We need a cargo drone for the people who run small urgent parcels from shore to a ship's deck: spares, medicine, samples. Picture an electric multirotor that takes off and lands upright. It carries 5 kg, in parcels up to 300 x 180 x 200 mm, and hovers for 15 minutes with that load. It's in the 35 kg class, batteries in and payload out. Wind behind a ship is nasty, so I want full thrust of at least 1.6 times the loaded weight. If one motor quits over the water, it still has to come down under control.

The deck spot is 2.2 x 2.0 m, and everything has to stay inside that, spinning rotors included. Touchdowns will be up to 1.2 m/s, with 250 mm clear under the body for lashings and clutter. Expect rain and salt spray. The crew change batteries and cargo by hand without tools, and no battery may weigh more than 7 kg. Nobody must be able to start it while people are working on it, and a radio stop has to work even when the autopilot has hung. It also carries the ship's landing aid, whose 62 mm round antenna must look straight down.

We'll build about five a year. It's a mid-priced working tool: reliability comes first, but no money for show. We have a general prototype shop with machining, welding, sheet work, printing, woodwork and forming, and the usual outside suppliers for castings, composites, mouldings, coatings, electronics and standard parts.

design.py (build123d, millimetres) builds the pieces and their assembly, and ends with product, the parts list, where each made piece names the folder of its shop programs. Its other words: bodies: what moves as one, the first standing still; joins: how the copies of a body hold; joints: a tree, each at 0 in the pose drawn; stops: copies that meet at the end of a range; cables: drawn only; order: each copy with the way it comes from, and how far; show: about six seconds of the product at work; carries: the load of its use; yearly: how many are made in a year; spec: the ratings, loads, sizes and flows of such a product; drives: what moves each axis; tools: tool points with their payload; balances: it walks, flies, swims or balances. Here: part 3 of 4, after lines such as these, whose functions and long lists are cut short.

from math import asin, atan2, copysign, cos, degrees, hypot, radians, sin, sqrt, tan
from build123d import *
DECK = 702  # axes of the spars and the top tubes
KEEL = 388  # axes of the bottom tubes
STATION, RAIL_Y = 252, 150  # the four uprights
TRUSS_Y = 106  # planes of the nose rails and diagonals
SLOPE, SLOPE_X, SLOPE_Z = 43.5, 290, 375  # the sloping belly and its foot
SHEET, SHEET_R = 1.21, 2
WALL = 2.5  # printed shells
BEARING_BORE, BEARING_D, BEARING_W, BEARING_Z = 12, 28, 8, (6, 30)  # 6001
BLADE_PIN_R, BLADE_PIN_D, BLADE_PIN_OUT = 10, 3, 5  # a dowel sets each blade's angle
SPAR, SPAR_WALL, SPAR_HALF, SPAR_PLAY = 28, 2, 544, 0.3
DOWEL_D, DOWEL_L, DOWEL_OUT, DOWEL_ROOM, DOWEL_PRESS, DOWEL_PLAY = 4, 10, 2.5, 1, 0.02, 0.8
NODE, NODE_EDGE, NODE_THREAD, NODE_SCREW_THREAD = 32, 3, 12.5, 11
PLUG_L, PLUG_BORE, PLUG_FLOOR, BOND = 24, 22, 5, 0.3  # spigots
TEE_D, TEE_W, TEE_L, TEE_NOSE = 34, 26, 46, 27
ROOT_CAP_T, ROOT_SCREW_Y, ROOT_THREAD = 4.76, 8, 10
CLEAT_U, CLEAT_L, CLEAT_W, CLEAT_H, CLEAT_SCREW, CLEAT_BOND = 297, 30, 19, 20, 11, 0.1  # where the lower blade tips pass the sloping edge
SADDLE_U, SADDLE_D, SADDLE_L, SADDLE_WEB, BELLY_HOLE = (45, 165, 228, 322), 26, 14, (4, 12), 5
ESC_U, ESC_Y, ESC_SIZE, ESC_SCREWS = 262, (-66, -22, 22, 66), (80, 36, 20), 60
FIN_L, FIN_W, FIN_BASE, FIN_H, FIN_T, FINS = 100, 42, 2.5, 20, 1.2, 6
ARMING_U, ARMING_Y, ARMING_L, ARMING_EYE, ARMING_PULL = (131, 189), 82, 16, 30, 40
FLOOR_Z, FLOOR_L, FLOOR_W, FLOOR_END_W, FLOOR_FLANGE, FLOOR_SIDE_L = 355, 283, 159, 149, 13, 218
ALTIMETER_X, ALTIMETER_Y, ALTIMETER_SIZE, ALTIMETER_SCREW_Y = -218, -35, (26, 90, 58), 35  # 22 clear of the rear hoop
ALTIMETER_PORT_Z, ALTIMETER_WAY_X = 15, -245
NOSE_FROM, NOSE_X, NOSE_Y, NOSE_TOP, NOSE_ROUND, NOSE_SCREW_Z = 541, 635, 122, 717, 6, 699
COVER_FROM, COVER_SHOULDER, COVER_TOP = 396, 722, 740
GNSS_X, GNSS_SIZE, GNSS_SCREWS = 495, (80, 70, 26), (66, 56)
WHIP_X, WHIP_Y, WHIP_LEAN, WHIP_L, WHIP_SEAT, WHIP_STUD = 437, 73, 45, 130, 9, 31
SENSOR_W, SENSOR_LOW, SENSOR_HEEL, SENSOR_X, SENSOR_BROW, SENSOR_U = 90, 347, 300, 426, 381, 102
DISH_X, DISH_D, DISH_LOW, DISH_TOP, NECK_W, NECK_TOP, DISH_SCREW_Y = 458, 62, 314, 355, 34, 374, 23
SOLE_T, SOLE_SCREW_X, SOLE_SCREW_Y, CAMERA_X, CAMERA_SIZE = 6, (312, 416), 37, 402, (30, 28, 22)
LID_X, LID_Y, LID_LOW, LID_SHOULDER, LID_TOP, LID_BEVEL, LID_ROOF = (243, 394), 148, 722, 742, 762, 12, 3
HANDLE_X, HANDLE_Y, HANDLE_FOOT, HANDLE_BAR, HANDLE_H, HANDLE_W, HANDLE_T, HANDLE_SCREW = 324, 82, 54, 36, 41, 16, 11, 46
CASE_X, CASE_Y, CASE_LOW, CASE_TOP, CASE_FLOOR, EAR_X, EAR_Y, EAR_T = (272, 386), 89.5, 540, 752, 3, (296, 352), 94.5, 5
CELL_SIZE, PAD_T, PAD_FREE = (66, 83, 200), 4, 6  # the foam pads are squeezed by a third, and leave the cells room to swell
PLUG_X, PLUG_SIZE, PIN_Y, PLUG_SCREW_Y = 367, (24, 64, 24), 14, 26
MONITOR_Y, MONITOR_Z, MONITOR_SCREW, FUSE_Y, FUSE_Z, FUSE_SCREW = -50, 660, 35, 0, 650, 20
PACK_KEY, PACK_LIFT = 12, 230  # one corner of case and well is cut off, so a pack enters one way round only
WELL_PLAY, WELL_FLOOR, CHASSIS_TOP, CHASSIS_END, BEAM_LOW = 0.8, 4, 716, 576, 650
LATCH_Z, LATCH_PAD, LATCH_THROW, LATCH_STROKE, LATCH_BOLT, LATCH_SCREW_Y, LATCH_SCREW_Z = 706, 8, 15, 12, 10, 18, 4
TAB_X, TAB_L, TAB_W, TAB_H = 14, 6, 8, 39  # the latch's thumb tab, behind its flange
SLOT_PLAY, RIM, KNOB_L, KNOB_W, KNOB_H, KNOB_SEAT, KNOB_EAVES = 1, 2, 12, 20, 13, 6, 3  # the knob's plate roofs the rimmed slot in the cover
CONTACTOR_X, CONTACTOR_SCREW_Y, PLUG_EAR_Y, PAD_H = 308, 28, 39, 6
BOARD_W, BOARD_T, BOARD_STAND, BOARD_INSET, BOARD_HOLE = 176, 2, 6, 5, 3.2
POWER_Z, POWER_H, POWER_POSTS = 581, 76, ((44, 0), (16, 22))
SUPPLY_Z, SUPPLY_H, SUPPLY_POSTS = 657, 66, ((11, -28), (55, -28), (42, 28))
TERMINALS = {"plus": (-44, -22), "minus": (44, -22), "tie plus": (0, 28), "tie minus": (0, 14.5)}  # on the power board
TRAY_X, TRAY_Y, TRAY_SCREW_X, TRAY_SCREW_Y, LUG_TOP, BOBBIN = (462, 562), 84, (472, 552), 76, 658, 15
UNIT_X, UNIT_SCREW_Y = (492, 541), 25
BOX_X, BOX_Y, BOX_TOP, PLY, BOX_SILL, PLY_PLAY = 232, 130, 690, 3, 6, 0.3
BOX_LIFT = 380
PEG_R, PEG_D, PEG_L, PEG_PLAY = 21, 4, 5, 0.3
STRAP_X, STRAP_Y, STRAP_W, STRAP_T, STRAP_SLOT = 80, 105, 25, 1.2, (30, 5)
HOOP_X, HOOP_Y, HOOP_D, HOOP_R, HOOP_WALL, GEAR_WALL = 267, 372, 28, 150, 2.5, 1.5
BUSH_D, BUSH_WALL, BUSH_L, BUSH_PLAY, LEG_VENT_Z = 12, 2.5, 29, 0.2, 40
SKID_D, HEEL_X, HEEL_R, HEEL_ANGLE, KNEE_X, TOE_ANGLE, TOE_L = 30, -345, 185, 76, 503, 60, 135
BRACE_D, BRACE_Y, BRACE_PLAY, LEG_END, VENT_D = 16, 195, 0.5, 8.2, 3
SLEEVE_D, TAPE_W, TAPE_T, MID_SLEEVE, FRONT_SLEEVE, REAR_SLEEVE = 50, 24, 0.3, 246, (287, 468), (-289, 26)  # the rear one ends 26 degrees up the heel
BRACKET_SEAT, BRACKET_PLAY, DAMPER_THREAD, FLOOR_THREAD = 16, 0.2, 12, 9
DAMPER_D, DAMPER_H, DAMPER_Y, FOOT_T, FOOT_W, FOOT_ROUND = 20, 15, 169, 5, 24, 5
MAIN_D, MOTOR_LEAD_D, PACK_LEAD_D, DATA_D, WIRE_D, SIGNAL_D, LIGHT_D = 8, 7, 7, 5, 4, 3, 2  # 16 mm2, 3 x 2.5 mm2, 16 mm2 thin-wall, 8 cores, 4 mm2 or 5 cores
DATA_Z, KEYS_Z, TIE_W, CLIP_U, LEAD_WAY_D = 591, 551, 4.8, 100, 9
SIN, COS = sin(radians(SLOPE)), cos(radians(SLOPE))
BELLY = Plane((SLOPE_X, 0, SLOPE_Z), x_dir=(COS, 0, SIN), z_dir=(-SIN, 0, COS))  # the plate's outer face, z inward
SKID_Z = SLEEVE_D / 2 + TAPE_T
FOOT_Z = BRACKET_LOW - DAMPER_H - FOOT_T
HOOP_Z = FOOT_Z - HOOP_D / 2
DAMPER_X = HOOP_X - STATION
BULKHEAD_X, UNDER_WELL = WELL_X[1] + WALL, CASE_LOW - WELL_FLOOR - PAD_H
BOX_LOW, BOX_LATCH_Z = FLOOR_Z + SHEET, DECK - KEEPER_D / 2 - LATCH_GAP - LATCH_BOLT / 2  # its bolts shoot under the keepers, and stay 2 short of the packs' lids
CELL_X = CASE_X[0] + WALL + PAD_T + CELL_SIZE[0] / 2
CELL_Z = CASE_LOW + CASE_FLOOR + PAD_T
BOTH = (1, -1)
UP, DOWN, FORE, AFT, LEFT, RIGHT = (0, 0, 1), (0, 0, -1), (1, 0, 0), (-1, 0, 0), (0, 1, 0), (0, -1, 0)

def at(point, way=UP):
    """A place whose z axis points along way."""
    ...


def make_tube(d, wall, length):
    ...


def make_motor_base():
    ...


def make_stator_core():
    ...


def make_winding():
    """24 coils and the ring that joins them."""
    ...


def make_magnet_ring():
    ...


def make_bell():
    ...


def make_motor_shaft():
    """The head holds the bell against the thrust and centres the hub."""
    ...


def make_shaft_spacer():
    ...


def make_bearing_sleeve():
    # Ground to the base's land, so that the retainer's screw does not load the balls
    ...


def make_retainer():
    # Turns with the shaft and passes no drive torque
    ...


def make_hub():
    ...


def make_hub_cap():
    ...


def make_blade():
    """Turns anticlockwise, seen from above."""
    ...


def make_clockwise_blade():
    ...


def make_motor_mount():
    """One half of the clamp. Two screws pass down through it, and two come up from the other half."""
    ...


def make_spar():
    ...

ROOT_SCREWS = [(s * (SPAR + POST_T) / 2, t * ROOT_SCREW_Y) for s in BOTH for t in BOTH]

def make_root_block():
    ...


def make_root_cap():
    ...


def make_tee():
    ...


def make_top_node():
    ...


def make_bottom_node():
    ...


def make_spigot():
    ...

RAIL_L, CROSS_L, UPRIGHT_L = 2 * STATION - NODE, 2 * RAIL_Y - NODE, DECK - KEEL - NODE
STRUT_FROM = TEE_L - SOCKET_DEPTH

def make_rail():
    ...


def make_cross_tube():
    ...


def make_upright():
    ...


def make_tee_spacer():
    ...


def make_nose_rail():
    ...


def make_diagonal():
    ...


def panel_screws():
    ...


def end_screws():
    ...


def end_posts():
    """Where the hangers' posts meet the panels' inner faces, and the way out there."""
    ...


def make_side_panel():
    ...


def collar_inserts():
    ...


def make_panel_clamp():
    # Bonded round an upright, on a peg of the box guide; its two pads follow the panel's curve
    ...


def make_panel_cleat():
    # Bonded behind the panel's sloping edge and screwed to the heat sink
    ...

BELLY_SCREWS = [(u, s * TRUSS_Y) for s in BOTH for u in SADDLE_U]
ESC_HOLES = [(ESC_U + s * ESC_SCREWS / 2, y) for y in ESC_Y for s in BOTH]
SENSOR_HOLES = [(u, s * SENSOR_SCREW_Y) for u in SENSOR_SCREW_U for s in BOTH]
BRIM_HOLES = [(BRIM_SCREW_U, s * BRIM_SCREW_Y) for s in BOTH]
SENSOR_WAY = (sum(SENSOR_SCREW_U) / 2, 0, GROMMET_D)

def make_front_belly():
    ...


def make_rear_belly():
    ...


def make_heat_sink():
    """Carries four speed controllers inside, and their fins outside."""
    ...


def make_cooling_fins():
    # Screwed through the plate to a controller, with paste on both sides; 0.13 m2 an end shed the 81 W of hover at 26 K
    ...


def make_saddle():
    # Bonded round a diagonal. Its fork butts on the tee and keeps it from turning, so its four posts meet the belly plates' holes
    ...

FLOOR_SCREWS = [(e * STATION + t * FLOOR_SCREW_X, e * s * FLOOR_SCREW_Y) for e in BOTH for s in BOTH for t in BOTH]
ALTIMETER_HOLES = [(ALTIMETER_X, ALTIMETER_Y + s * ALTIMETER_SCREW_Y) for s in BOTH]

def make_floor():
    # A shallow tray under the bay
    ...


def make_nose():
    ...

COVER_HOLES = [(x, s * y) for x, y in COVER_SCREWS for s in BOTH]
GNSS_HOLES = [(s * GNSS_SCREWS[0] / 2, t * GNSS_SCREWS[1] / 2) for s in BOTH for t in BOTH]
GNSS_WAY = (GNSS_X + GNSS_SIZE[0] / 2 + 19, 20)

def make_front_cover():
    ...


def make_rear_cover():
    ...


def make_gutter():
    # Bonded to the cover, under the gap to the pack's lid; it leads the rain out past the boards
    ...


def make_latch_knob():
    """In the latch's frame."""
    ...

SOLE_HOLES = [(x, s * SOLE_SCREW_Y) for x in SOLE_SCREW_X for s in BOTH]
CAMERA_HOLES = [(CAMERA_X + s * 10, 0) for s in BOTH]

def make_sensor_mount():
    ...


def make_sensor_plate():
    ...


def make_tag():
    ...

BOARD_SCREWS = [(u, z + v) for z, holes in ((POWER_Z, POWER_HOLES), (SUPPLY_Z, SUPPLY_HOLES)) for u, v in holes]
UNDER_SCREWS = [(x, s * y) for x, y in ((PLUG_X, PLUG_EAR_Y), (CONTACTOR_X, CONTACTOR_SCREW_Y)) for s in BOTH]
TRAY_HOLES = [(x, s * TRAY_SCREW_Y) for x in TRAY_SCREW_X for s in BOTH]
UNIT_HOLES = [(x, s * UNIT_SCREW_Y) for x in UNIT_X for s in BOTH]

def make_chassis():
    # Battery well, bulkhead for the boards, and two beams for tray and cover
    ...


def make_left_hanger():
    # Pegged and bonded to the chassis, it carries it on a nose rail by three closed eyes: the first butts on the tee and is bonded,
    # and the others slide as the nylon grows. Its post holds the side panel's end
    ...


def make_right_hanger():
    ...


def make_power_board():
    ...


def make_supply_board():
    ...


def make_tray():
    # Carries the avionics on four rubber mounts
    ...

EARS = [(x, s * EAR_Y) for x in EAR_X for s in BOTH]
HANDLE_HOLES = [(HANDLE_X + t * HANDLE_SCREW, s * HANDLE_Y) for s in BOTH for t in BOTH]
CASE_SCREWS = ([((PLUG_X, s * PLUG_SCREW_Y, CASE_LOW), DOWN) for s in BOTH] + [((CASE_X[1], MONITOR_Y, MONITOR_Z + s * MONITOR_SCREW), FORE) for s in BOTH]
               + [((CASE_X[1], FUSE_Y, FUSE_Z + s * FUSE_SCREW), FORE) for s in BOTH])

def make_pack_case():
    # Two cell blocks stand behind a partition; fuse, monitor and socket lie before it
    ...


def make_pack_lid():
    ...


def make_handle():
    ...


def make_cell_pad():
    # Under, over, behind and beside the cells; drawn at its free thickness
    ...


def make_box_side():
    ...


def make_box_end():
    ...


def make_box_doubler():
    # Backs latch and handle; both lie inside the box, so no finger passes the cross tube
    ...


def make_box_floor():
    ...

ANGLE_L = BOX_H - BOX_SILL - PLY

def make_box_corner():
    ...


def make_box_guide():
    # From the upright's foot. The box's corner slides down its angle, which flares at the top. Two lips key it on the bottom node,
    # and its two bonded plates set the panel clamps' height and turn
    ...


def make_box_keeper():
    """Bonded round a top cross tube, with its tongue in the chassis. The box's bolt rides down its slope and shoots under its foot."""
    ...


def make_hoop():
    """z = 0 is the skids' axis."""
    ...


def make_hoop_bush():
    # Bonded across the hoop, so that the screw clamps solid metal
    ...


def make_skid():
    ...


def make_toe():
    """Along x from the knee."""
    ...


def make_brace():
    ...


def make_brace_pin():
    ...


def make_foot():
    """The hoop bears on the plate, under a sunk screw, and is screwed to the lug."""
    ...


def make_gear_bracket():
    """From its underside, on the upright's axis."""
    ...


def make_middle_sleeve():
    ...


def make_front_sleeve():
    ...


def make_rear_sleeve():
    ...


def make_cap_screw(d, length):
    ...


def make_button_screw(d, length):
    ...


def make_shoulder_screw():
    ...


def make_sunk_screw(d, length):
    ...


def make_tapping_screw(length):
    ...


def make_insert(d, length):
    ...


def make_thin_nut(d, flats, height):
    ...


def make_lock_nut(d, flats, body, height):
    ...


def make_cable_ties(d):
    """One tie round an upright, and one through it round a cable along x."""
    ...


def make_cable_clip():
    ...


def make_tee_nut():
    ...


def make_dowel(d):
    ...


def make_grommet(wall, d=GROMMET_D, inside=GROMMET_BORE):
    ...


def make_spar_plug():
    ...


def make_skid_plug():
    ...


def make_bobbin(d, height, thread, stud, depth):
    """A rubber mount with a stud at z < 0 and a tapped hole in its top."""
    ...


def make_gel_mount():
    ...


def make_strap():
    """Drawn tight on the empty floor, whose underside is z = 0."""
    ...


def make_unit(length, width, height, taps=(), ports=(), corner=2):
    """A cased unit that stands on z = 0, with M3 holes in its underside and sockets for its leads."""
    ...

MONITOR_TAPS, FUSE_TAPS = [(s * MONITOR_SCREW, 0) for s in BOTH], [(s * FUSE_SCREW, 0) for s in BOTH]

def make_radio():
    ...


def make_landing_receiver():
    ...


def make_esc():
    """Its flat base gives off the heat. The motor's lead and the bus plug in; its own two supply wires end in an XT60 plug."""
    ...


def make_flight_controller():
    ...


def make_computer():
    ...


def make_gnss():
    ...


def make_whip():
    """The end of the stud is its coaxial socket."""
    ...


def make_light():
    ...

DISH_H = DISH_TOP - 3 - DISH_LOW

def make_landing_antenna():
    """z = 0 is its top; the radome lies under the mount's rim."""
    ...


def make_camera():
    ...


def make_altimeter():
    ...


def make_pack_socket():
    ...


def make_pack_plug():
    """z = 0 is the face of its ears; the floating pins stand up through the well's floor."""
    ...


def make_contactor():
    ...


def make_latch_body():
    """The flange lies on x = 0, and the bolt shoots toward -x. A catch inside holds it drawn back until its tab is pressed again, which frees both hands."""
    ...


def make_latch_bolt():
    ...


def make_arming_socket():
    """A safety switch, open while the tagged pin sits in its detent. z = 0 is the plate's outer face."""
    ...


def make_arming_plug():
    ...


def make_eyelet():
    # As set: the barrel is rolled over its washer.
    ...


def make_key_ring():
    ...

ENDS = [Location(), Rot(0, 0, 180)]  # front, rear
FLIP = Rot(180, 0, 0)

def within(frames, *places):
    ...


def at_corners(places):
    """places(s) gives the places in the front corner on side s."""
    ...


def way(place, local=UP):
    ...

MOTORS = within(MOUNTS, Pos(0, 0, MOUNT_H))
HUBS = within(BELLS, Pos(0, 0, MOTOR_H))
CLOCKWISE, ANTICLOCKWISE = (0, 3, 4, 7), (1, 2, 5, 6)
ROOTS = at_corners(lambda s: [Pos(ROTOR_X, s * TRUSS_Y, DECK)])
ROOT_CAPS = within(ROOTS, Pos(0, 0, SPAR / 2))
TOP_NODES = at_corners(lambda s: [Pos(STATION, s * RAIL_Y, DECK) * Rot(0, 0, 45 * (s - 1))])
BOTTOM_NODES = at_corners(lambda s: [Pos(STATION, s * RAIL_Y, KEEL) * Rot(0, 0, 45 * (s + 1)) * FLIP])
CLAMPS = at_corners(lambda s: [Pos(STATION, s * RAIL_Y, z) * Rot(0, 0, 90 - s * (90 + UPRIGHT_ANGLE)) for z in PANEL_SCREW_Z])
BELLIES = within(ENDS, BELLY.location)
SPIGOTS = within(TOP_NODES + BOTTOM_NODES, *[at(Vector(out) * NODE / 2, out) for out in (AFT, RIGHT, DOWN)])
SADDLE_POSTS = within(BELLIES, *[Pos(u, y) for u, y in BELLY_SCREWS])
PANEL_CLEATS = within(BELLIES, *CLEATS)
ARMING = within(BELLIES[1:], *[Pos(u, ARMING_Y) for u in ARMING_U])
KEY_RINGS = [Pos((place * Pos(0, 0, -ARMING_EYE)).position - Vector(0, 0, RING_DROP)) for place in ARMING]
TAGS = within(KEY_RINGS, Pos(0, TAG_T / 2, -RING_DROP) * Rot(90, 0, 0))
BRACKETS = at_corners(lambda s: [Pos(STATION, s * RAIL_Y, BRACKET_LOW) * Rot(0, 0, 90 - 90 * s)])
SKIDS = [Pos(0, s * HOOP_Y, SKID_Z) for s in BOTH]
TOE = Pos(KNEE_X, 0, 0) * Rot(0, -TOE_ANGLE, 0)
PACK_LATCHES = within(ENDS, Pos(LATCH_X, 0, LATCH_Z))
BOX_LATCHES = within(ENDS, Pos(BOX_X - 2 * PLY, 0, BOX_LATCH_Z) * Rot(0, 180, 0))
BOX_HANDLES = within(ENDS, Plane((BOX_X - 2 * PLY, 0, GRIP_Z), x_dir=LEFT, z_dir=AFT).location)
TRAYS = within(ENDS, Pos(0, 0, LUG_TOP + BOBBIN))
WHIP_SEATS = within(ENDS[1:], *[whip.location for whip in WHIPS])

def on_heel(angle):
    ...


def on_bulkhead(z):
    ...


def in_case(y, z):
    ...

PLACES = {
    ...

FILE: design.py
    "Dowel": within(ROOTS, Pos(0, 0, DOWEL_OUT - DOWEL_L - SPAR / 2)),
    "Root screw": within(ROOT_CAPS, *[Pos(x, y, ROOT_CAP_T) for x, y in ROOT_SCREWS]),
    "Front light": within(ROOT_CAPS[:2], Pos(0, 0, ROOT_CAP_T)), "Rear light": within(ROOT_CAPS[2:], Pos(0, 0, ROOT_CAP_T)),
    "Top node": TOP_NODES, "Bottom node": BOTTOM_NODES,
    "Spigot": SPIGOTS, "Spigot screw": within(SPIGOTS, Pos(0, 0, PLUG_FLOOR)),
    "Rail": [at((-RAIL_L / 2, s * RAIL_Y, z), FORE) for s in BOTH for z in (DECK, KEEL)],
    "Cross tube": within(ENDS, *[at((STATION, -CROSS_L / 2, z), LEFT) for z in (DECK, KEEL)]),
    "Upright": at_corners(lambda s: [Pos(STATION, s * RAIL_Y, KEEL + NODE / 2)]),
    "Tee": at_corners(lambda s: [Pos(STATION, s * TRUSS_Y, DECK), Pos(STATION, s * TRUSS_Y, KEEL) * Rot(0, -SLOPE, 0)]),
    "Tee spacer": at_corners(lambda s: [at((STATION, s * (TRUSS_Y + TEE_W / 2), z), (0, s, 0)) for z in (DECK, KEEL)]),
    "Nose rail": at_corners(lambda s: [at((STATION + STRUT_FROM, s * TRUSS_Y, DECK), FORE)]),
    "Diagonal": at_corners(lambda s: [at((STATION + STRUT_FROM * COS, s * TRUSS_Y, KEEL + STRUT_FROM * SIN), BELLY.x_dir)]),
    "Panel clamp": CLAMPS, "Side panel": ENDS,
    "Clamp insert": within(CLAMPS, *[at(*place) for place in collar_inserts()]),
    "Panel screw": within(ENDS, *[at(*place) for place in panel_screws()]),
    "End screw": within(ENDS, *[at(*place) for place in end_screws()]), "End insert": within(ENDS, *[at(*place) for place in end_posts()]),
    "Panel cleat": PANEL_CLEATS, "Cleat insert": within(PANEL_CLEATS, Pos(0, CLEAT_SCREW, 0) * FLIP), "Cleat screw": within(PANEL_CLEATS, Pos(0, CLEAT_SCREW, -SHEET) * FLIP),
    "Saddle": within(BELLIES, *[Pos(0, s * TRUSS_Y) for s in BOTH]), "Saddle insert": within(SADDLE_POSTS, Pos(0, 0, SHEET) * FLIP), "Belly screw": within(SADDLE_POSTS, FLIP),
    "Front belly": BELLIES[:1], "Rear belly": BELLIES[1:], "Heat sink": BELLIES,
    "Speed controller": within(BELLIES, *[Pos(ESC_U, y, SHEET) for y in ESC_Y]),
    "Cooling fins": within(BELLIES, *[Pos(ESC_U, y) * FLIP for y in ESC_Y]),
    "Controller screw": within(BELLIES, *[Pos(u, y, -FIN_BASE) * FLIP for u, y in ESC_HOLES]),
    "Arming socket": ARMING, "Arming plug": ARMING, "Arming nut": within(ARMING, Pos(0, 0, SHEET)),
    "Key ring": within(KEY_RINGS, Rot(0, 90, 0)), "Tag": TAGS, "Eyelet": TAGS,
    "Sensor mount": ENDS[:1], "Sensor plate": [Pos(0, 0, SENSOR_LOW - SOLE_T)],
    "Belly grommet": within(BELLIES[:1], Pos(*SENSOR_WAY[:2], SHEET)),
    "Mount insert": within(BELLIES[:1], *[Pos(u, y) for u, y in SENSOR_HOLES]),
    "Mount screw": within(BELLIES[:1], *[Pos(u, y, SHEET) for u, y in SENSOR_HOLES]),
    "Brim screw": within(BELLIES[:1], *[at((u, y, -WALL), DOWN) for u, y in BRIM_HOLES]), "Brim nut": within(BELLIES[:1], *[Pos(u, y, SHEET) for u, y in BRIM_HOLES]),
    "Plate screw": [at((x, y, SENSOR_LOW - SOLE_T), DOWN) for x, y in SOLE_HOLES],
    "Camera": [Pos(CAMERA_X, 0, SENSOR_LOW - SOLE_T) * FLIP], "Camera screw": [Pos(x, y, SENSOR_LOW) for x, y in CAMERA_HOLES],
    "Landing antenna": [Pos(DISH_X, 0, DISH_LOW + DISH_H)], "Antenna screw": [Pos(DISH_X, s * DISH_SCREW_Y, DISH_TOP) for s in BOTH],
    "Floor": [Pos(0, 0, FLOOR_Z)], "Floor screw": [at((x, y, FLOOR_Z), DOWN) for x, y in FLOOR_SCREWS],
    "Altimeter": [Pos(ALTIMETER_X, ALTIMETER_Y, FLOOR_Z) * FLIP], "Altimeter screw": [Pos(x, y, BOX_LOW) for x, y in ALTIMETER_HOLES],
    "Floor grommet": [Pos(ALTIMETER_WAY_X, 0, BOX_LOW)],
    "Nose": ENDS,
    "Nose washer": at_corners(lambda s: [at((NOSE_X, s * TRUSS_Y, NOSE_SCREW_Z), FORE)]),
    "Nose screw": at_corners(lambda s: [at((NOSE_X + 0.8, s * TRUSS_Y, NOSE_SCREW_Z), FORE)]),
    "Front cover": ENDS[:1], "Rear cover": ENDS[1:], "Gutter": ENDS,
    "Cover screw": within(ENDS, *[Pos(x, y, COVER_TOP) for x, y in COVER_HOLES]),
    "Satellite receiver": within(ENDS, Pos(GNSS_X, 0, COVER_TOP)),
    "Receiver screw": within(ENDS, *[Pos(GNSS_X + x, y, COVER_TOP + GNSS_SIZE[2] - 2) for x, y in GNSS_HOLES]),
    "Rod antenna": within(WHIP_SEATS, Pos(0, 0, WHIP_SEAT)), "Antenna nut": within(WHIP_SEATS, Pos(0, 0, -WHIP_SEAT) * FLIP),
    "Chassis": ENDS, "Left hanger": ENDS, "Right hanger": ENDS,
    "Chassis insert": within(ENDS, *[Pos(x, y, CHASSIS_TOP) for x, y in COVER_HOLES], *[Pos(x, y, LUG_TOP) for x, y in TRAY_HOLES]),
    "Power board": within(ENDS, on_bulkhead(POWER_Z)), "Supply board": within(ENDS, on_bulkhead(SUPPLY_Z)),
    "Board screw": within(ENDS, *[at((BULKHEAD_X + BOARD_STAND + BOARD_T, y, z), FORE) for y, z in BOARD_SCREWS]),
    "Pack plug": within(ENDS, Pos(PLUG_X, 0, UNDER_WELL)), "Contactor": within(ENDS, Pos(CONTACTOR_X, 0, UNDER_WELL)),
    "Well screw": within(ENDS, *[at((x, y, UNDER_WELL - 3), DOWN) for x, y in UNDER_SCREWS]),
    "Latch body": PACK_LATCHES + BOX_LATCHES, "Latch bolt": PACK_LATCHES + BOX_LATCHES,
    "Latch screw": within(PACK_LATCHES + BOX_LATCHES, *[at((6, s * LATCH_SCREW_Y, LATCH_SCREW_Z), FORE) for s in BOTH]),
    "Latch knob": PACK_LATCHES, "Knob screw": within(PACK_LATCHES, Pos(TAB_X + TAB_L / 2, 0, TAB_H + KNOB_SEAT)),
    "Latch insert": within(PACK_LATCHES, *[at((0, s * LATCH_SCREW_Y, LATCH_SCREW_Z), FORE) for s in BOTH]),
    "Tee nut": within(BOX_LATCHES, *[at((-2 * PLY, s * LATCH_SCREW_Y, LATCH_SCREW_Z), AFT) for s in BOTH]),
    "Tray": TRAYS, "Tray damper": within(TRAYS, *[Pos(x, y, -BOBBIN) for x, y in TRAY_HOLES]),
    "Tray screw": within(TRAYS, *[Pos(x, y, SHEET) for x, y in TRAY_HOLES]),
    "Unit screw": within(TRAYS, *[at((x, y, 0), DOWN) for x, y in UNIT_HOLES]),
    "Computer": within(TRAYS[:1], Pos(UNIT_X[0], 0, SHEET)), "Landing receiver": within(TRAYS[:1], Pos(UNIT_X[1], 0, SHEET)),
    "Flight controller": within(TRAYS[1:], Pos(UNIT_X[0], 0, SHEET)), "Radio": within(TRAYS[1:], Pos(UNIT_X[1], 0, SHEET)),
    "Pack case": ENDS, "Pack lid": ENDS,
    "Cell block": within(ENDS, *[Pos(CELL_X, s * CELL_SIZE[1] / 2, CELL_Z) for s in BOTH]),

    "Cell pad": within(ENDS, Pos(CELL_X, 0, CELL_Z - PAD_T), Pos(CELL_X, 0, CELL_Z + CELL_SIZE[2] + PAD_T) * FLIP,
                       *[Pos(CASE_X[0] + WALL, 0, CELL_Z + CELL_SIZE[2] * k / 4) * Rot(0, 90, 0) for k in (1, 3)],
                       *[Pos(CELL_X, s * (CASE_Y - WALL), CELL_Z + CELL_SIZE[2] / 2) * Rot(90 * s, 0, 0) for s in BOTH]),
    "Pack socket": within(ENDS, Pos(PLUG_X, 0, CASE_LOW + CASE_FLOOR)),
    "Cell monitor": within(ENDS, in_case(MONITOR_Y, MONITOR_Z)), "Pack fuse": within(ENDS, in_case(FUSE_Y, FUSE_Z)),
    "Case screw": within(ENDS, *[at(*place) for place in CASE_SCREWS]),
    "Handle": within(ENDS, *[Pos(HANDLE_X, s * HANDLE_Y, LID_TOP) for s in BOTH]),
    "Handle insert": within(ENDS, *[at((x, y, LID_TOP), DOWN) for x, y in HANDLE_HOLES]),
    "Handle screw": within(ENDS, *[at((x, y, LID_TOP - LID_ROOF), DOWN) for x, y in HANDLE_HOLES]),
    "Lid insert": within(ENDS, *[at((x, y, CASE_TOP), DOWN) for x, y in EARS]),
    "Lid screw": within(ENDS, *[at((x, y, CASE_TOP - EAR_T), DOWN) for x, y in EARS]),
    "Box floor": [Pos(0, 0, BOX_LOW + BOX_SILL)],
    "Box side": within(ENDS, Pos(0, BOX_Y, BOX_LOW) * Rot(90, 0, 0)),
    "Box end": within(ENDS, Plane((BOX_X - PLY, 0, BOX_LOW), x_dir=LEFT, z_dir=FORE).location),
    "Box doubler": within(ENDS, Plane((BOX_X - 2 * PLY, 0, BOX_LOW), x_dir=LEFT, z_dir=FORE).location),
    "Box handle": BOX_HANDLES, "Box insert": within(BOX_HANDLES, *[Pos(s * HANDLE_SCREW, 0, 0) * FLIP for s in BOTH]),
    "Box washer": within(BOX_HANDLES, *[Pos(s * HANDLE_SCREW, 0, -2 * PLY) * FLIP for s in BOTH]),
    "Box screw": within(BOX_HANDLES, *[Pos(s * HANDLE_SCREW, 0, -2 * PLY - 0.8) * FLIP for s in BOTH]),
    "Power tie": [Pos(e * STATION, RAIL_Y, POWER_Z + TERMINALS[name][1]) for e in BOTH for name in ("tie plus", "tie minus")],
    "Signal tie": [Pos(e * STATION, -RAIL_Y, z) * Rot(0, 0, 180) for e in BOTH for z in (DATA_Z, KEYS_Z)],
    "Cable clip": within(BELLIES, Pos(CLIP_U, 0, SHEET)), "Cover grommet": within(ENDS, Pos(*GNSS_WAY, COVER_TOP)),
    "Box corner": at_corners(lambda s: [Pos(BOX_X - PLY, s * (BOX_Y - PLY), BOX_TOP - ANGLE_L) * Rot(0, 0, 135 + 45 * s)]),
    "Box guide": at_corners(lambda s: [Pos(STATION, s * RAIL_Y, KEEL + NODE / 2) * Rot(0, 0, 45 * (s - 1))]),
    "Box keeper": within(ENDS, Pos(STATION, 0, DECK)), "Cargo strap": within(ENDS, Pos(STRAP_X, 0, BOX_LOW + BOX_SILL)),
    "Gear bracket": BRACKETS, "Bracket screw": within(BRACKETS, at((0, 0, BRACKET_SEAT), DOWN)),
    "Gear damper": within(BRACKETS, *[at((s * DAMPER_X, DAMPER_Y - RAIL_Y, 0), DOWN) for s in BOTH]),
    "Foot": at_corners(lambda s: [Pos(STATION, s * DAMPER_Y, FOOT_Z)]),
    "Foot washer": at_corners(lambda s: [at((STATION - DAMPER_X, s * DAMPER_Y, FOOT_Z), DOWN)]),
    "Foot screw": at_corners(lambda s: [at((STATION - DAMPER_X, s * DAMPER_Y, FOOT_Z - 1.6), DOWN)]),
    "Sunk foot screw": at_corners(lambda s: [at((HOOP_X, s * DAMPER_Y, FOOT_Z), DOWN)]),
    "Hoop bush": at_corners(lambda s: [at((HOOP_X - BUSH_L / 2, s * DAMPER_Y, HOOP_Z), FORE)]),
    "Hoop screw": at_corners(lambda s: [at((HOOP_X + BUSH_L / 2, s * DAMPER_Y, HOOP_Z), FORE)]),
    "Brace pin": at_corners(lambda s: [at((HOOP_X + HOOP_D / 2, s * BRACE_Y, HOOP_Z), AFT)]),
    "Hoop": within(ENDS, Pos(HOOP_X, 0, SKID_Z)), "Skid": SKIDS, "Toe": within(SKIDS, TOE),
    "Brace": [Pos(0, s * BRACE_Y, HOOP_Z) for s in BOTH],
    "Skid plug": within(SKIDS, TOE * at((TOE_L, 0, 0), FORE), on_heel(HEEL_ANGLE)),
    "Middle sleeve": within(SKIDS, at((-MID_SLEEVE, 0, 0), FORE)), "Front sleeve": within(SKIDS, at((FRONT_SLEEVE[0], 0, 0), FORE)), "Rear sleeve": SKIDS,
    "Tape": within(SKIDS, *[at((x, 0, 0), FORE) for x in (FRONT_SLEEVE[0], -MID_SLEEVE)], *[at((x, 0, 0), AFT) for x in (FRONT_SLEEVE[1], MID_SLEEVE, REAR_SLEEVE[0])],
                   on_heel(REAR_SLEEVE[1] - degrees(TAPE_W / 2 / HEEL_R)) * Pos(0, 0, -TAPE_W / 2)),
}


def copies(name, piece):
    return [place * piece for place in PLACES[name]]


if __name__ == "__main__":
    assembly = Compound(children=[
        *copies("Rail", make_rail()),  # Rail
        *copies("Cross tube", make_cross_tube()),  # Cross tube
        *copies("Upright", make_upright()),  # Upright
        *copies("Nose rail", make_nose_rail()),  # Nose rail
        *copies("Diagonal", make_diagonal()),  # Diagonal
        *copies("Top node", make_top_node()),  # Top node
        *copies("Bottom node", make_bottom_node()),  # Bottom node
        *copies("Spigot", make_spigot()),  # Spigot
        *copies("Spigot screw", make_cap_screw(6, 16)),  # Spigot screw
        *copies("Tee", make_tee()),  # Tee
        *copies("Tee spacer", make_tee_spacer()),  # Tee spacer
        *copies("Root block", make_root_block()),  # Root block
        *copies("Root cap", make_root_cap()),  # Root cap
        *copies("Dowel", make_dowel(DOWEL_D)),  # Dowel
        *copies("Root screw", make_button_screw(4, 12)),  # Root screw
        *copies("Front light", make_light()),  # Front light
        *copies("Rear light", make_light()),  # Rear light
        *copies("Spar", make_spar()),  # Spar
        *copies("Grommet", make_grommet(SPAR_WALL)),  # Grommet
        *copies("Spar plug", make_spar_plug()),  # Spar plug
        *copies("Motor mount", make_motor_mount()),  # Motor mount
        *copies("Pod dowel", make_dowel(DOWEL_D)),  # Pod dowel
        *copies("Clamp screw", make_cap_screw(3, 30)),  # Clamp screw
        *copies("Motor screw", make_cap_screw(4, 16)),  # Motor screw
        *copies("Motor base", make_motor_base()),  # Motor base
        *copies("Stator", make_stator_core()),  # Stator
        *copies("Winding", make_winding()),  # Winding
        *copies("Magnet ring", make_magnet_ring()),  # Magnet ring
        *copies("Bearing outer ring", make_tube(BEARING_D, 5.15, BEARING_W)),  # Bearing outer ring
        *copies("Bearing inner ring", make_tube(17.1, 2.55, BEARING_W)),  # Bearing inner ring
        *copies("Bell", make_bell()),  # Bell
        *copies("Motor shaft", make_motor_shaft()),  # Motor shaft
        *copies("Shaft spacer", make_shaft_spacer()),  # Shaft spacer
        *copies("Bearing sleeve", make_bearing_sleeve()),  # Bearing sleeve
        *copies("Retainer", make_retainer()),  # Retainer
        *copies("Retainer screw", make_button_screw(5, 10)),  # Retainer screw
        *copies("Hub", make_hub()),  # Hub
        *copies("Hub screw", make_cap_screw(4, 12)),  # Hub screw
        *copies("Blade dowel", make_dowel(BLADE_PIN_D)),  # Blade dowel
        *copies("Clockwise blade", make_clockwise_blade()),  # Clockwise blade
        *copies("Anticlockwise blade", make_blade()),  # Anticlockwise blade
        *copies("Hub cap", make_hub_cap()),  # Hub cap
        *copies("Blade screw", make_shoulder_screw()),  # Blade screw
        *copies("Panel clamp", make_panel_clamp()),  # Panel clamp
        *copies("Clamp insert", make_insert(4, 6)),  # Clamp insert
        *copies("Side panel", make_side_panel()),  # Side panel
        *copies("Panel screw", make_button_screw(4, 10)),  # Panel screw
        *copies("End screw", make_button_screw(3, 8)),  # End screw
        *copies("End insert", make_insert(3, 5)),  # End insert
        *copies("Panel cleat", make_panel_cleat()),  # Panel cleat
        *copies("Cleat insert", make_insert(4, 6)),  # Cleat insert
        *copies("Cleat screw", make_button_screw(4, 8)),  # Cleat screw
        *copies("Saddle", make_saddle()),  # Saddle
        *copies("Saddle insert", make_insert(4, 6)),  # Saddle insert
        *copies("Front belly", make_front_belly()),  # Front belly
        *copies("Rear belly", make_rear_belly()),  # Rear belly
        *copies("Heat sink", make_heat_sink()),  # Heat sink
        *copies("Cooling fins", make_cooling_fins()),  # Cooling fins
        *copies("Belly screw", make_button_screw(4, 8)),  # Belly screw
        *copies("Speed controller", make_esc()),  # Speed controller
        *copies("Controller screw", make_button_screw(3, 10)),  # Controller screw
        *copies("Arming socket", make_arming_socket()),  # Arming socket
        *copies("Arming nut", make_thin_nut(12, 18, 6)),  # Arming nut
        *copies("Arming plug", make_arming_plug()),  # Arming plug
        *copies("Key ring", make_key_ring()),  # Key ring
        *copies("Tag", make_tag()),  # Tag
        *copies("Eyelet", make_eyelet()),  # Eyelet
        *copies("Sensor mount", make_sensor_mount()),  # Sensor mount
        *copies("Belly grommet", make_grommet(SHEET)),  # Belly grommet
        *copies("Mount insert", make_insert(4, 6)),  # Mount insert
        *copies("Mount screw", make_button_screw(4, 8)),  # Mount screw
        *copies("Brim screw", make_button_screw(3, 10)),  # Brim screw
        *copies("Brim nut", make_lock_nut(3, 5.5, 2.4, 4)),  # Brim nut
        *copies("Sensor plate", make_sensor_plate()),  # Sensor plate
        *copies("Plate screw", make_tapping_screw(13)),  # Plate screw
        *copies("Camera", make_camera()),  # Camera
        *copies("Camera screw", make_button_screw(3, 12)),  # Camera screw
        *copies("Landing antenna", make_landing_antenna()),  # Landing antenna
        *copies("Antenna screw", make_button_screw(3, 8)),  # Antenna screw
        *copies("Floor", make_floor()),  # Floor
        *copies("Floor screw", make_button_screw(4, 8)),  # Floor screw
        *copies("Altimeter", make_altimeter()),  # Altimeter
        *copies("Altimeter screw", make_button_screw(3, 8)),  # Altimeter screw
        *copies("Floor grommet", make_grommet(SHEET, LEAD_WAY_D, 4)),  # Floor grommet
        *copies("Nose", make_nose()),  # Nose
        *copies("Nose washer", make_tube(9, 2.35, 0.8)),  # Nose washer
        *copies("Nose screw", make_button_screw(4, 10)),  # Nose screw
        *copies("Front cover", make_front_cover()),  # Front cover
        *copies("Rear cover", make_rear_cover()),  # Rear cover
        *copies("Gutter", make_gutter()),  # Gutter
        *copies("Cover screw", make_button_screw(3, 30)),  # Cover screw
        *copies("Satellite receiver", make_gnss()),  # Satellite receiver
        *copies("Receiver screw", make_tapping_screw(32)),  # Receiver screw
        *copies("Rod antenna", make_whip()),  # Rod antenna
        *copies("Antenna nut", make_lock_nut(6, 10, 5.2, 7)),  # Antenna nut
        *copies("Cover grommet", make_grommet(WALL, LEAD_WAY_D, 4)),  # Cover grommet
        *copies("Power tie", make_cable_ties(MAIN_D)),  # Power tie
        *copies("Signal tie", make_cable_ties(DATA_D)),  # Signal tie
        *copies("Cable clip", make_cable_clip()),  # Cable clip
        *copies("Chassis", make_chassis()),  # Chassis
        *copies("Left hanger", make_left_hanger()),  # Left hanger
        *copies("Right hanger", make_right_hanger()),  # Right hanger
        *copies("Chassis insert", make_insert(3, 5)),  # Chassis insert
        *copies("Power board", make_power_board()),  # Power board
        *copies("Supply board", make_supply_board()),  # Supply board
        *copies("Board screw", make_tapping_screw(9.5)),  # Board screw
        *copies("Pack plug", make_pack_plug()),  # Pack plug
        *copies("Contactor", make_contactor()),  # Contactor
        *copies("Well screw", make_tapping_screw(9.5)),  # Well screw
        *copies("Latch body", make_latch_body()),  # Latch body
        *copies("Latch bolt", make_latch_bolt()),  # Latch bolt
        *copies("Latch screw", make_button_screw(4, 12)),  # Latch screw
        *copies("Latch insert", make_insert(4, 6)),  # Latch insert
        *copies("Latch knob", make_latch_knob()),  # Latch knob
        *copies("Knob screw", make_button_screw(3, 12)),  # Knob screw
        *copies("Tee nut", make_tee_nut()),  # Tee nut
        *copies("Tray", make_tray()),  # Tray
        *copies("Tray damper", make_gel_mount()),  # Tray damper
        *copies("Tray screw", make_button_screw(3, 5)),  # Tray screw
        *copies("Flight controller", make_flight_controller()),  # Flight controller
        *copies("Radio", make_radio()),  # Radio
        *copies("Computer", make_computer()),  # Computer
        *copies("Landing receiver", make_landing_receiver()),  # Landing receiver
        *copies("Unit screw", make_button_screw(3, 8)),  # Unit screw
        *copies("Pack case", make_pack_case()),  # Pack case
        *copies("Cell pad", make_cell_pad()),  # Cell pad
        *copies("Cell block", make_unit(*CELL_SIZE, corner=4)),  # Cell block
        *copies("Pack socket", make_pack_socket()),  # Pack socket
        *copies("Cell monitor", make_unit(90, 60, 12, MONITOR_TAPS)),  # Cell monitor
        *copies("Pack fuse", make_unit(64, 30, 22, FUSE_TAPS)),  # Pack fuse
        *copies("Case screw", make_sunk_screw(3, 8)),  # Case screw
        *copies("Pack lid", make_pack_lid()),  # Pack lid
        *copies("Lid insert", make_insert(4, 6)),  # Lid insert
        *copies("Lid screw", make_button_screw(4, 10)),  # Lid screw
        *copies("Handle", make_handle()),  # Handle
        *copies("Handle insert", make_insert(4, 6)),  # Handle insert
        *copies("Handle screw", make_button_screw(4, 10)),  # Handle screw
        *copies("Box floor", make_box_floor()),  # Box floor
        *copies("Box side", make_box_side()),  # Box side
        *copies("Box end", make_box_end()),  # Box end
        *copies("Box doubler", make_box_doubler()),  # Box doubler
        *copies("Box handle", make_handle()),  # Box handle
        *copies("Box insert", make_insert(4, 6)),  # Box insert
        *copies("Box washer", make_tube(9, 2.35, 0.8)),  # Box washer
        *copies("Box screw", make_button_screw(4, 12)),  # Box screw
        *copies("Box corner", make_box_corner()),  # Box corner
        *copies("Box guide", make_box_guide()),  # Box guide
        *copies("Box keeper", make_box_keeper()),  # Box keeper
        *copies("Cargo strap", make_strap()),  # Cargo strap
        *copies("Gear bracket", make_gear_bracket()),  # Gear bracket
        *copies("Bracket screw", make_cap_screw(8, 16)),  # Bracket screw
        *copies("Gear damper", make_bobbin(DAMPER_D, DAMPER_H, 6, 10, 7)),  # Gear damper
        *copies("Foot", make_foot()),  # Foot
        *copies("Hoop bush", make_hoop_bush()),  # Hoop bush
        *copies("Foot screw", make_button_screw(6, 12)),  # Foot screw
        *copies("Foot washer", make_tube(12, 2.8, 1.6)),  # Foot washer
        *copies("Sunk foot screw", make_sunk_screw(6, 10)),  # Sunk foot screw
        *copies("Hoop screw", make_button_screw(6, 40)),  # Hoop screw
        *copies("Hoop", make_hoop()),  # Hoop
        *copies("Brace", make_brace()),  # Brace
        *copies("Brace pin", make_brace_pin()),  # Brace pin
        *copies("Skid", make_skid()),  # Skid
        *copies("Toe", make_toe()),  # Toe
        *copies("Skid plug", make_skid_plug()),  # Skid plug
        *copies("Middle sleeve", make_middle_sleeve()),  # Middle sleeve
        *copies("Front sleeve", make_front_sleeve()),  # Front sleeve
        *copies("Rear sleeve", make_rear_sleeve()),  # Rear sleeve
        *copies("Tape", make_tube(SLEEVE_D + 2 * TAPE_T, TAPE_T, TAPE_W)),  # Tape
    ])


# ---------------------------------------------------------------- the product

ALU, SHEET_ALU, PROFILE_ALU, STAINLESS = "aluminium 6061-T6", "aluminium 5052-H32", "aluminium 6063-T6", "stainless steel 303"
BRIGHT, BLACK, PAINT, NYLON = "aluminium", "#1a1a1c anodised", "#1e1d1e paint", "#19191b plastic"
BLUE, GREY, PALE, BROWN, FOAM = "#1c2178 plastic", "#9b999d plastic", "#c9ccd4 paint", "#8a5630 paint", "#2f2e33 foam"
MOTOR_KIT = "frameless brushless outrunner motor 77 x 20, 110 rpm/V, 50 V 40 A, 60 A peak"
LATCH = "spring bolt slam latch 10 mm with hold-open catch"
SAFETY = "two-pole safety switch M12 with remove-before-flight detent pin, 60 V 4 A"
PITCH = {3: 0.5, 4: 0.7, 5: 0.8, 6: 1, 8: 1.25}
DRIVES = [f"{corner} {level}" for corner in ("front left", "front right", "rear right", "rear left") for level in ("upper", "lower")]
SIDES = ("front", "rear")
LATCHES = [f"{side} {what} latch" for side in SIDES for what in ("pack", "box")]
SAFETY_PINS = ("lower safety pin", "upper safety pin")


def thread(d, start, end, male=False, pitch=None):
    return {"male": male, "d": d, "pitch": pitch or PITCH[d], "from": list(start), "to": list(end)}


def made(folder, material, finish, **more):
    return {"folder": folder, "material": material, "finish": finish, **more}


def screw(name, finish="stainless steel"):
    return {"bought": name, "finish": finish, "material": "stainless steel 304"}


def unit(name, grams, finish, taps=(), **more):
    return {"bought": name, "grams": grams, "finish": finish, **({"threads": [thread(3, (x, y, 0), (x, y, 8)) for x, y in taps]} if taps else {}), **more}


def one(name, k=0):
    return f"{name}-{k + 1}"


def batch(k, count):
    return range(k * count, (k + 1) * count)


def some(name, numbers=None):
    return [one(name, k) for k in (range(len(PLACES[name])) if numbers is None else numbers)]


def put(name, numbers=None, local=UP, travel=60, **more):
    """Steps that bring these copies in along their own axis, together where they come the same way."""
    ways = {}
    for k in range(len(PLACES[name])) if numbers is None else numbers:
        ways.setdefault(tuple(way(PLACES[name][k], local)), []).append(one(name, k))
    return [{"put": names, "from": list(along), "travel": travel, **more} for along, names in ways.items()]


def first(name, k=0):
    return [{"put": [one(name, k)]}]


def bring(names, along, travel, **more):
    return [{"put": names, "from": list(along), "travel": travel, **more}]


def group(name, steps, along=None, travel=100, **more):
    """Built aside, then brought in as one."""
    return [{"group": name, "steps": steps}, {"put": ["@" + name], **({"from": list(along), "travel": travel} if along else {}), **more}]


def blades_of(k):
    name, drives = ("Clockwise blade", CLOCKWISE) if k in CLOCKWISE else ("Anticlockwise blade", ANTICLOCKWISE)
    return some(name, batch(drives.index(k), 3))


def truss(c):
    steps = first("Root block", c) + put("Dowel", [c]) + put("Diagonal", [c], DOWN)
    steps += group(f"saddle {c}", first("Saddle", c) + put("Saddle insert", batch(c, len(SADDLE_U))), way(PLACES["Saddle"][c], AFT), 360)
    return steps + put("Tee", [2 * c + 1], AFT)


def post(c):
    node = lambda name, k: first(name, c) + put("Spigot", batch(k, 3)) + put("Spigot screw", batch(k, 3))
    guide = first("Box guide", c)
    for k in batch(c, 2):
        guide += group(f"panel clamp {k}", first("Panel clamp", k) + put("Clamp insert", batch(k, 2)), UP, 60, path=[[0, 0, PEG_L + 1], [60 * v for v in way(CLAMPS[k], LEFT)]])
    return node("Bottom node", c + 4) + group(f"guide {c}", guide, UP) + put("Upright", [c], travel=300) + group(f"top node {c}", node("Top node", c), UP)


def latch(k):
    return bring([one("Latch body", k), one("Latch bolt", k)], way(PLACES["Latch body"][k], FORE), 40) + put("Latch screw", batch(k, 2), travel=30)


def end_frame(e):
    steps = (first("Chassis", e) + put("Left hanger", [e], LEFT) + put("Right hanger", [e], RIGHT) + put("End insert", batch(e, 2))
             + put("Chassis insert", batch(e, 8)) + put("Pack plug", [e], DOWN) + put("Contactor", [e], DOWN) + put("Well screw", batch(e, 4))
             + bring([one("Supply board", e)], DOWN, 130, path=[list(Vector(way(ENDS[e], FORE)) * 2), [0, 0, -130]]) + put("Power board", [e], travel=40)
             + put("Board screw", batch(e, len(BOARD_SCREWS)), travel=30) + put("Latch insert", batch(e, 2)) + latch(e) + put("Nose rail", batch(e, 2), travel=320))
    for c in batch(e, 2):
        steps += put("Tee", [2 * c], AFT) + group(f"truss {c}", truss(c), way(ENDS[e], FORE))
    steps += put("Box keeper", [e], AFT) + put("Cross tube", batch(e, 2), travel=300) + put("Tee spacer", batch(e, 4))
    for c, out in zip(batch(e, 2), (LEFT, RIGHT)):
        steps += group(f"post {c}", post(c), way(ENDS[e], out))
    return steps


def landing_gear():
    steps = group("gear weldment", first("Skid") + put("Hoop") + put("Skid", [1], DOWN) + put("Toe", local=FORE))
    for k, place in enumerate(PLACES["Brace"]):
        steps += put("Brace", [k], turn={"at": list(place.position), "axis": list(UP), "angle": 15})
    return (steps + put("Brace pin", local=DOWN) + put("Hoop bush") + put("Skid plug") + [{"put": some("Middle sleeve"), "in_place": "opened"}]
            + [{"put": [one(name, k)], "along": one("Skid", k)} for name in ("Front sleeve", "Rear sleeve") for k in range(2)]
            + [{"put": some("Tape"), "in_place": "wound"}])


def drive(k):
    out, back = way(MOTORS[k]), way(MOTORS[k], DOWN)
    bearing = lambda n, along: bring([one("Bearing outer ring", n), one("Bearing inner ring", n)], along, 30)
    rotor = first("Bell", k) + put("Motor shaft", [k]) + put("Magnet ring", [k], DOWN) + put("Shaft spacer", [k], DOWN)
    mount = first("Motor mount", k) + put("Pod dowel", [k], DOWN) + put("Clamp screw", batch(k, 2))
    return (first("Motor base", k) + bearing(2 * k, back) + put("Bearing sleeve", [k]) + bearing(2 * k + 1, out) + bring([one("Stator", k), one("Winding", k)], out, 50)
            + group(f"rotor {k}", rotor, out, 60) + put("Retainer", [k]) + put("Retainer screw", [k]) + group(f"mount {k}", mount, back, 60) + put("Motor screw", batch(k, 4)))


def propeller(k):
    steps = first("Hub", k) + put("Blade dowel", batch(k, 3)) + bring(blades_of(k), way(HUBS[k]), 40) + put("Hub cap", [k]) + put("Blade screw", batch(k, 3))
    return group(f"propeller {k}", steps, way(HUBS[k]), 40) + put("Hub screw", batch(k, 3))


def tray(e):
    units = ("Computer", "Landing receiver") if e == 0 else ("Flight controller", "Radio")
    return first("Tray", e) + put(units[0]) + put(units[1]) + put("Unit screw", batch(e, 4))


def heat_sink(e):
    steps = first("Heat sink", e) + put("Speed controller", batch(e, 4)) + put("Cooling fins", batch(e, 4)) + put("Controller screw", batch(e, 8))
    for k in batch(e, 2):
        steps += group(f"cleat {k}", first("Panel cleat", k) + put("Cleat insert", [k]), way(BELLIES[e]), 40)
    return steps + put("Cleat screw", batch(e, 2))


def belly(e):
    steps = first(("Front belly", "Rear belly")[e]) + put("Cable clip", [e])
    if e == 1:
        for k in range(2):
            steps += bring([one("Arming socket", k), one("Arming plug", k)], way(ARMING[k], DOWN), 60)
        return steps + put("Arming nut")
    sole = first("Sensor plate") + put("Camera") + put("Camera screw")
    mount = first("Sensor mount") + put("Mount insert") + put("Landing antenna", local=DOWN) + put("Antenna screw") + group("sensor plate", sole, DOWN) + put("Plate screw")
    return steps + put("Belly grommet") + group("sensor mount", mount, way(BELLIES[0], DOWN)) + put("Mount screw") + put("Brim screw") + put("Brim nut")


def cover(e):
    steps = first(("Front cover", "Rear cover")[e]) + put("Gutter", [e], AFT) + put("Cover grommet", [e]) + put("Satellite receiver", [e]) + put("Receiver screw", batch(e, 4))
    return steps + (put("Rod antenna") + put("Antenna nut", travel=15) if e == 1 else [])


def pack(e):
    lid = first("Pack lid", e) + put("Lid insert", batch(e, 4)) + put("Cell pad", [6 * e + 1])
    for k in batch(e, 2):
        lid += group(f"handle {k}", first("Handle", k) + put("Handle insert", batch(k, 2)), UP) + put("Handle screw", batch(k, 2))
    steps = first("Pack case", e) + bring([one("Pack socket", e)], UP, 230, path=[[0, 0, 30], list(Vector(way(ENDS[e], AFT)) * 7), [0, 0, 200]])
    steps += bring(some("Pack fuse", [e]), UP, 200, path=[list(Vector(way(ENDS[e], AFT)) * 12), [0, 0, 200]]) + bring(some("Cell monitor", [e]), UP, 200)
    steps += put("Case screw", batch(e, 6)) + put("Cell pad", [6 * e], travel=230)
    for n in range(2, 6):
        steps += bring([one("Cell pad", 6 * e + n)], UP, 230)
    for k in batch(e, 2):
        steps += put("Cell block", [k], travel=230)
    return steps + group(f"lid {e}", lid, UP) + put("Lid screw", batch(e, 4))


def cargo_box():
    steps = first("Box floor") + put("Box end") + put("Box side", local=DOWN) + put("Box corner", travel=340) + put("Box doubler", local=DOWN) + put("Tee nut")
    for k in range(2):
        steps += group(f"box handle {k}", first("Box handle", k) + put("Box insert", batch(k, 2)), way(BOX_HANDLES[k]))
    return steps + put("Box washer") + put("Box screw") + [{"put": some("Cargo strap"), "in_place": "threaded"}]


def drawn_back(k):
    return {one(name, k): [v * LATCH_STROKE for v in way(PLACES["Latch bolt"][k], FORE)] for name in ("Latch bolt", "Latch knob", "Knob screw")}


def order():
    steps = group("rear frame", end_frame(1)) + put("Rail") + group("front frame", end_frame(0), FORE)
    steps += put("Gear bracket", local=DOWN) + put("Bracket screw") + group("floor", first("Floor") + put("Floor grommet") + put("Altimeter") + put("Altimeter screw"), DOWN) + put("Floor screw")
    steps += put("Gear damper") + put("Foot", local=DOWN) + put("Foot washer") + put("Foot screw") + put("Sunk foot screw") + group("landing gear", landing_gear(), DOWN) + put("Hoop screw")
    for e in range(2):
        steps += group(f"spar {e}", first("Spar", e) + put("Grommet", batch(e, 8)), UP)
    steps += put("Root cap") + put("Root screw") + put("Front light") + put("Rear light")
    for k in range(8):
        steps += group(f"drive {k}", drive(k), way(MOTORS[k]))
    steps += put("Spar plug") + put("Tray damper")  # the motors' leads are drawn in while the spars' ends are open
    for e in range(2):
        steps += group(f"tray {e}", tray(e), UP) + put("Tray screw", batch(e, 4)) + group(f"heat sink {e}", heat_sink(e), way(BELLIES[e], DOWN), 40)
        steps += group(f"belly {e}", belly(e), way(BELLIES[e], DOWN), 40) + put("Belly screw", batch(e, len(BELLY_SCREWS)))
    steps += [{"put": some("Power tie") + some("Signal tie"), "in_place": "tied"}]
    steps += put("Nose", local=DOWN, travel=110) + put("Nose washer") + put("Nose screw") + put("Side panel", local=LEFT) + put("Panel screw") + put("End screw")
    for e in range(2):
        steps += group(f"cover {e}", cover(e), UP) + put("Cover screw", batch(e, 4)) + put("Latch knob", [e]) + put("Knob screw", [e])
    for k in range(8):
        steps += propeller(k)
    for e in range(2):
        steps += group(f"pack {e}", pack(e), UP, PACK_LIFT, aside=drawn_back(e))
    steps += group("cargo box", cargo_box(), UP, BOX_LIFT) + latch(2) + latch(3)  # the latches go on at the bench, and their ramps let the box drop in
    for k in range(2):
        steps += group(f"tag {k}", first("Tag", k) + put("Eyelet", [k]), DOWN, 30)
    return steps + [{"put": some("Key ring"), "in_place": "threaded"}]


def joins():
    pairs = lambda a, b, how, each=1: [[one(a, k), one(b, k // each), how] for k in range(len(PLACES[a]))]
    # The bearings' outer rings are set with retaining compound as well, since their seats grow when hot
    found = (pairs("Stator", "Motor base", "glue") + pairs("Bearing outer ring", "Motor base", "press", 2) + pairs("Motor shaft", "Bell", "press") + pairs("Magnet ring", "Bell", "glue")
             + pairs("Dowel", "Root block", "press") + pairs("Nose rail", "Root block", "glue") + pairs("Diagonal", "Root block", "glue")
             + pairs("Saddle", "Diagonal", "glue") + pairs("Panel clamp", "Upright", "glue", 2) + pairs("Box guide", "Upright", "glue")
             + pairs("Pod dowel", "Motor mount", "press") + pairs("Blade dowel", "Hub", "press", 3) + pairs("Cleat insert", "Panel cleat", "press")
             + pairs("Floor grommet", "Floor", "snap") + pairs("Cargo strap", "Box floor", "tie", 2)
             + pairs("Spar plug", "Spar", "press", 2) + pairs("Grommet", "Spar", "snap", 8) + pairs("Belly grommet", "Front belly", "snap")
             + pairs("Clamp insert", "Panel clamp", "press", 2) + pairs("Saddle insert", "Saddle", "press", len(SADDLE_U)) + pairs("Mount insert", "Sensor mount", "press", 4)
             + pairs("Chassis insert", "Chassis", "press", 8) + pairs("Lid insert", "Pack lid", "press", 4) + pairs("Handle insert", "Handle", "press", 2)
             + pairs("Key ring", "Arming plug", "linked") + pairs("Key ring", "Eyelet", "linked") + pairs("Eyelet", "Tag", "stake")
             + pairs("Toe", "Skid", "weld") + pairs("Brace pin", "Hoop", "glue", 2) + pairs("Box side", "Box floor", "glue", 2) + pairs("Box end", "Box floor", "glue", 2)
             + pairs("Box corner", "Box end", "glue", 2) + pairs("Tee nut", "Box end", "press", 2) + pairs("Latch insert", "Chassis", "press", 2)
             + pairs("Hoop bush", "Hoop", "glue", 2) + pairs("Box doubler", "Box end", "glue") + pairs("Box insert", "Box handle", "press", 2))
    found += [[one(tie, k), one("Upright", corners[k // 2]), "tie"] for tie, corners in (("Power tie", (0, 3)), ("Signal tie", (1, 2))) for k in range(4)]
    found += [[one("Front light", k), one("Root cap", k), "glue"] for k in range(2)] + [[one("Rear light", k), one("Root cap", k + 2), "glue"] for k in range(2)]
    found += [[blade, one("Hub cap", k), "clamp"] for k in range(8) for blade in blades_of(k)]
    for a in range(2):
        found += [[one("Cell pad", 6 * a + n), one("Pack lid" if n == 1 else "Pack case", a), "glue"] for n in range(6)]
        found += [[one("Cable clip", a), one(("Front belly", "Rear belly")[a]), "glue"], [one("Cover grommet", a), one(("Front cover", "Rear cover")[a]), "snap"]]
        found += [[one("Box keeper", a), one("Cross tube", 2 * a), "glue"], [one("Gutter", a), one(("Front cover", "Rear cover")[a]), "glue"]]
        found += [[one("Skid plug", 2 * a), one("Toe", a), "press"], [one("Skid plug", 2 * a + 1), one("Skid", a), "press"]]
        for n, sleeve in enumerate(("Front", "Middle", "Front", "Middle", "Rear", "Rear")):
            found.append([one("Tape", 6 * a + n), one(sleeve + " sleeve", a), "glue"])
        found += [[one(sleeve + " sleeve", a), one("Skid", a), "glue"] for sleeve in ("Front", "Middle", "Rear")]
        for b in range(2):
            found += [[one("Hoop", a), one("Skid", b), "weld"], [one("Box side", a), one("Box end", b), "glue"]]
    for c in range(4):
        left, hanger = c in (0, 3), one(("Left hanger", "Right hanger")[c % 2], c // 2)
        found += [[hanger, one("Chassis", c // 2), "glue"], [one("Nose rail", c), hanger, "glue"], [one("End insert", c), hanger, "press"]]
        found += [[one("Tee", 2 * c), one("Nose rail", c), "glue"], [one("Tee", 2 * c + 1), one("Diagonal", c), "glue"], [one("Box corner", c), one("Box side", 1 - left), "glue"]]
        found += [[one("Panel cleat", c), one("Side panel", 1 - left), "glue"], [one("Brace pin", c), one("Brace", 1 - left), "glue"]]
        for level in range(2):
            found += [[one(name, 2 * c + level), one("Cross tube", c // 2 * 2 + level), "glue"] for name in ("Tee", "Tee spacer")]
            tubes = [one("Rail", 2 * (1 - left) + level), one("Cross tube", c // 2 * 2 + level)]
            tubes = (tubes if (c + level) % 2 == 0 else tubes[::-1]) + [one("Upright", c)]
            found += [[spigot, tube, "glue"] for spigot, tube in zip(some("Spigot", batch(c + 4 * level, 3)), tubes)]
    return found


def bodies():
    found = {"frame": [one("Rail")]}
    for k, name in enumerate(DRIVES):
        found[name + " rotor"] = ([one(piece, k) for piece in ("Bell", "Magnet ring", "Motor shaft", "Shaft spacer", "Bearing sleeve", "Retainer", "Retainer screw", "Hub", "Hub cap")] + blades_of(k)
                                  + some("Bearing inner ring", batch(k, 2)) + [copy for piece in ("Hub screw", "Blade screw", "Blade dowel") for copy in some(piece, batch(k, 3))])
    for e, side in enumerate(SIDES):
        pieces = ("Pack case", "Pack lid", "Cell block", "Cell pad", "Pack socket", "Cell monitor", "Pack fuse", "Case screw", "Handle", "Handle insert", "Handle screw", "Lid insert", "Lid screw")
        found[side + " pack"] = [copy for piece in pieces for copy in some(piece, batch(e, len(PLACES[piece]) // 2))]
        found[side + " pack bolt"], found[side + " box bolt"] = [one(piece, e) for piece in ("Latch bolt", "Latch knob", "Knob screw")], [one("Latch bolt", e + 2)]
    for k, name in enumerate(SAFETY_PINS):
        found[name + " with tag"] = [one(piece, k) for piece in ("Arming plug", "Key ring", "Eyelet", "Tag")]
    pieces = ("Box floor", "Box side", "Box end", "Box corner", "Box doubler", "Box handle", "Box insert", "Box washer", "Box screw", "Tee nut", "Cargo strap")
    found["cargo box"] = [copy for piece in pieces for copy in some(piece)] + some("Latch body", (2, 3)) + some("Latch screw", batch(1, 4))
    return found

def joints():
    found = [{"name": name, "type": "hinge", "on": "frame", "moves": name + " rotor", "at": list(MOTORS[k].position), "axis": list(DOWN if k in CLOCKWISE else UP)} for k, name in enumerate(DRIVES)]
    found.append({"name": "cargo lift", "type": "slide", "on": "frame", "moves": "cargo box", "at": [0, 0, BOX_LOW], "axis": list(UP), "range": [0, BOX_LIFT], "comes_out": True,
                  "holds_by": [one("Latch bolt", 2), one("Box keeper")], "after": {side + " box latch": LATCH_STROKE for side in SIDES}})  # the rear bolt holds it likewise
    for e, side in enumerate(SIDES):
        found.append({"name": side + " pack lift", "type": "slide", "on": "frame", "moves": side + " pack", "at": list((ENDS[e] * Pos(HANDLE_X, 0, CASE_LOW)).position), "axis": list(UP),
                      "range": [0, PACK_LIFT], "comes_out": True, "holds_by": [one("Latch bolt", e), one("Pack case", e)], "after": {side + " pack latch": LATCH_STROKE}})
        for k, what, on in ((e, "pack", "frame"), (e + 2, "box", "cargo box")):
            place = PLACES["Latch bolt"][k]
            found.append({"name": f"{side} {what} latch", "type": "slide", "on": on, "moves": f"{side} {what} bolt", "at": list(place.position), "axis": way(place, FORE), "range": [0, LATCH_STROKE],
                          "holds_by": [one("Latch bolt", k), one("Latch body", k)]})
    for k, name in enumerate(SAFETY_PINS):
        found.append({"name": name, "type": "slide", "on": "frame", "moves": name + " with tag", "at": list(ARMING[k].position), "axis": way(ARMING[k], DOWN), "range": [0, ARMING_PULL],
                      "comes_out": True, "holds_by": [one("Arming plug", k), one("Arming socket", k)]})
    return found


def stops():
    found = [{"joint": "cargo lift", "at": 0, "between": [one("Box side"), one("Floor")]}]
    found += [{"joint": name, "at": 0, "between": [one("Arming plug", k), one("Arming socket", k)]} for k, name in enumerate(SAFETY_PINS)]
    for e, side in enumerate(SIDES):
        found.append({"joint": side + " pack lift", "at": 0, "between": [one("Pack case", e), one("Chassis", e)]})
        found += [{"joint": f"{side} {what} latch", "at": end, "between": [one("Latch bolt", k), one("Latch body", k)]} for k, what in ((e, "pack"), (e + 2, "box")) for end in (0, LATCH_STROKE)]
    return found


# ---------------------------------------------------------------- the harness

BEND = 3.2  # in diameters
RED, DARK = "red rubber", "black rubber"
BOARD_X = BULKHEAD_X + BOARD_STAND + BOARD_T
LUG_X, SOCKET_X, XT_X, RAIL_LEAD_X, RISER_X, DROP_X, TRUNK_X = BOARD_X + 6, BOARD_X + 7, BOARD_X + 4, 415, 427, 572, STATION + 11
XT_PITCH, ESC_MID, UNIT_Z = 7.2, SHEET + ESC_SIZE[2] / 2, LUG_TOP + BOBBIN + SHEET


def cable(d, finish, corners, body="frame"):
    """Straight runs between corners, each of which is rounded."""
    corners = [Vector(corner) for corner in corners]
    runs = [(b - a).normalized() for a, b in zip(corners, corners[1:])]
    through = [(corners[0], runs[0])]
    for corner, a, b in zip(corners[1:], runs, runs[1:]):
        half, r = radians(a.get_angle(b)) / 2, BEND * d
        crown = [(corner + (b - a).normalized() * r * (1 / cos(half) - 1), (a + b).normalized())] if half > radians(25) else []
        through += [(corner - a * r * tan(half), a), *crown, (corner + b * r * tan(half), b)]
    through.append((corners[-1], runs[-1]))
    return {"d": d, "finish": finish, "through": [[body, [round(v, 2) for v in point], [round(v, 4) for v in along]] for point, along in through]}
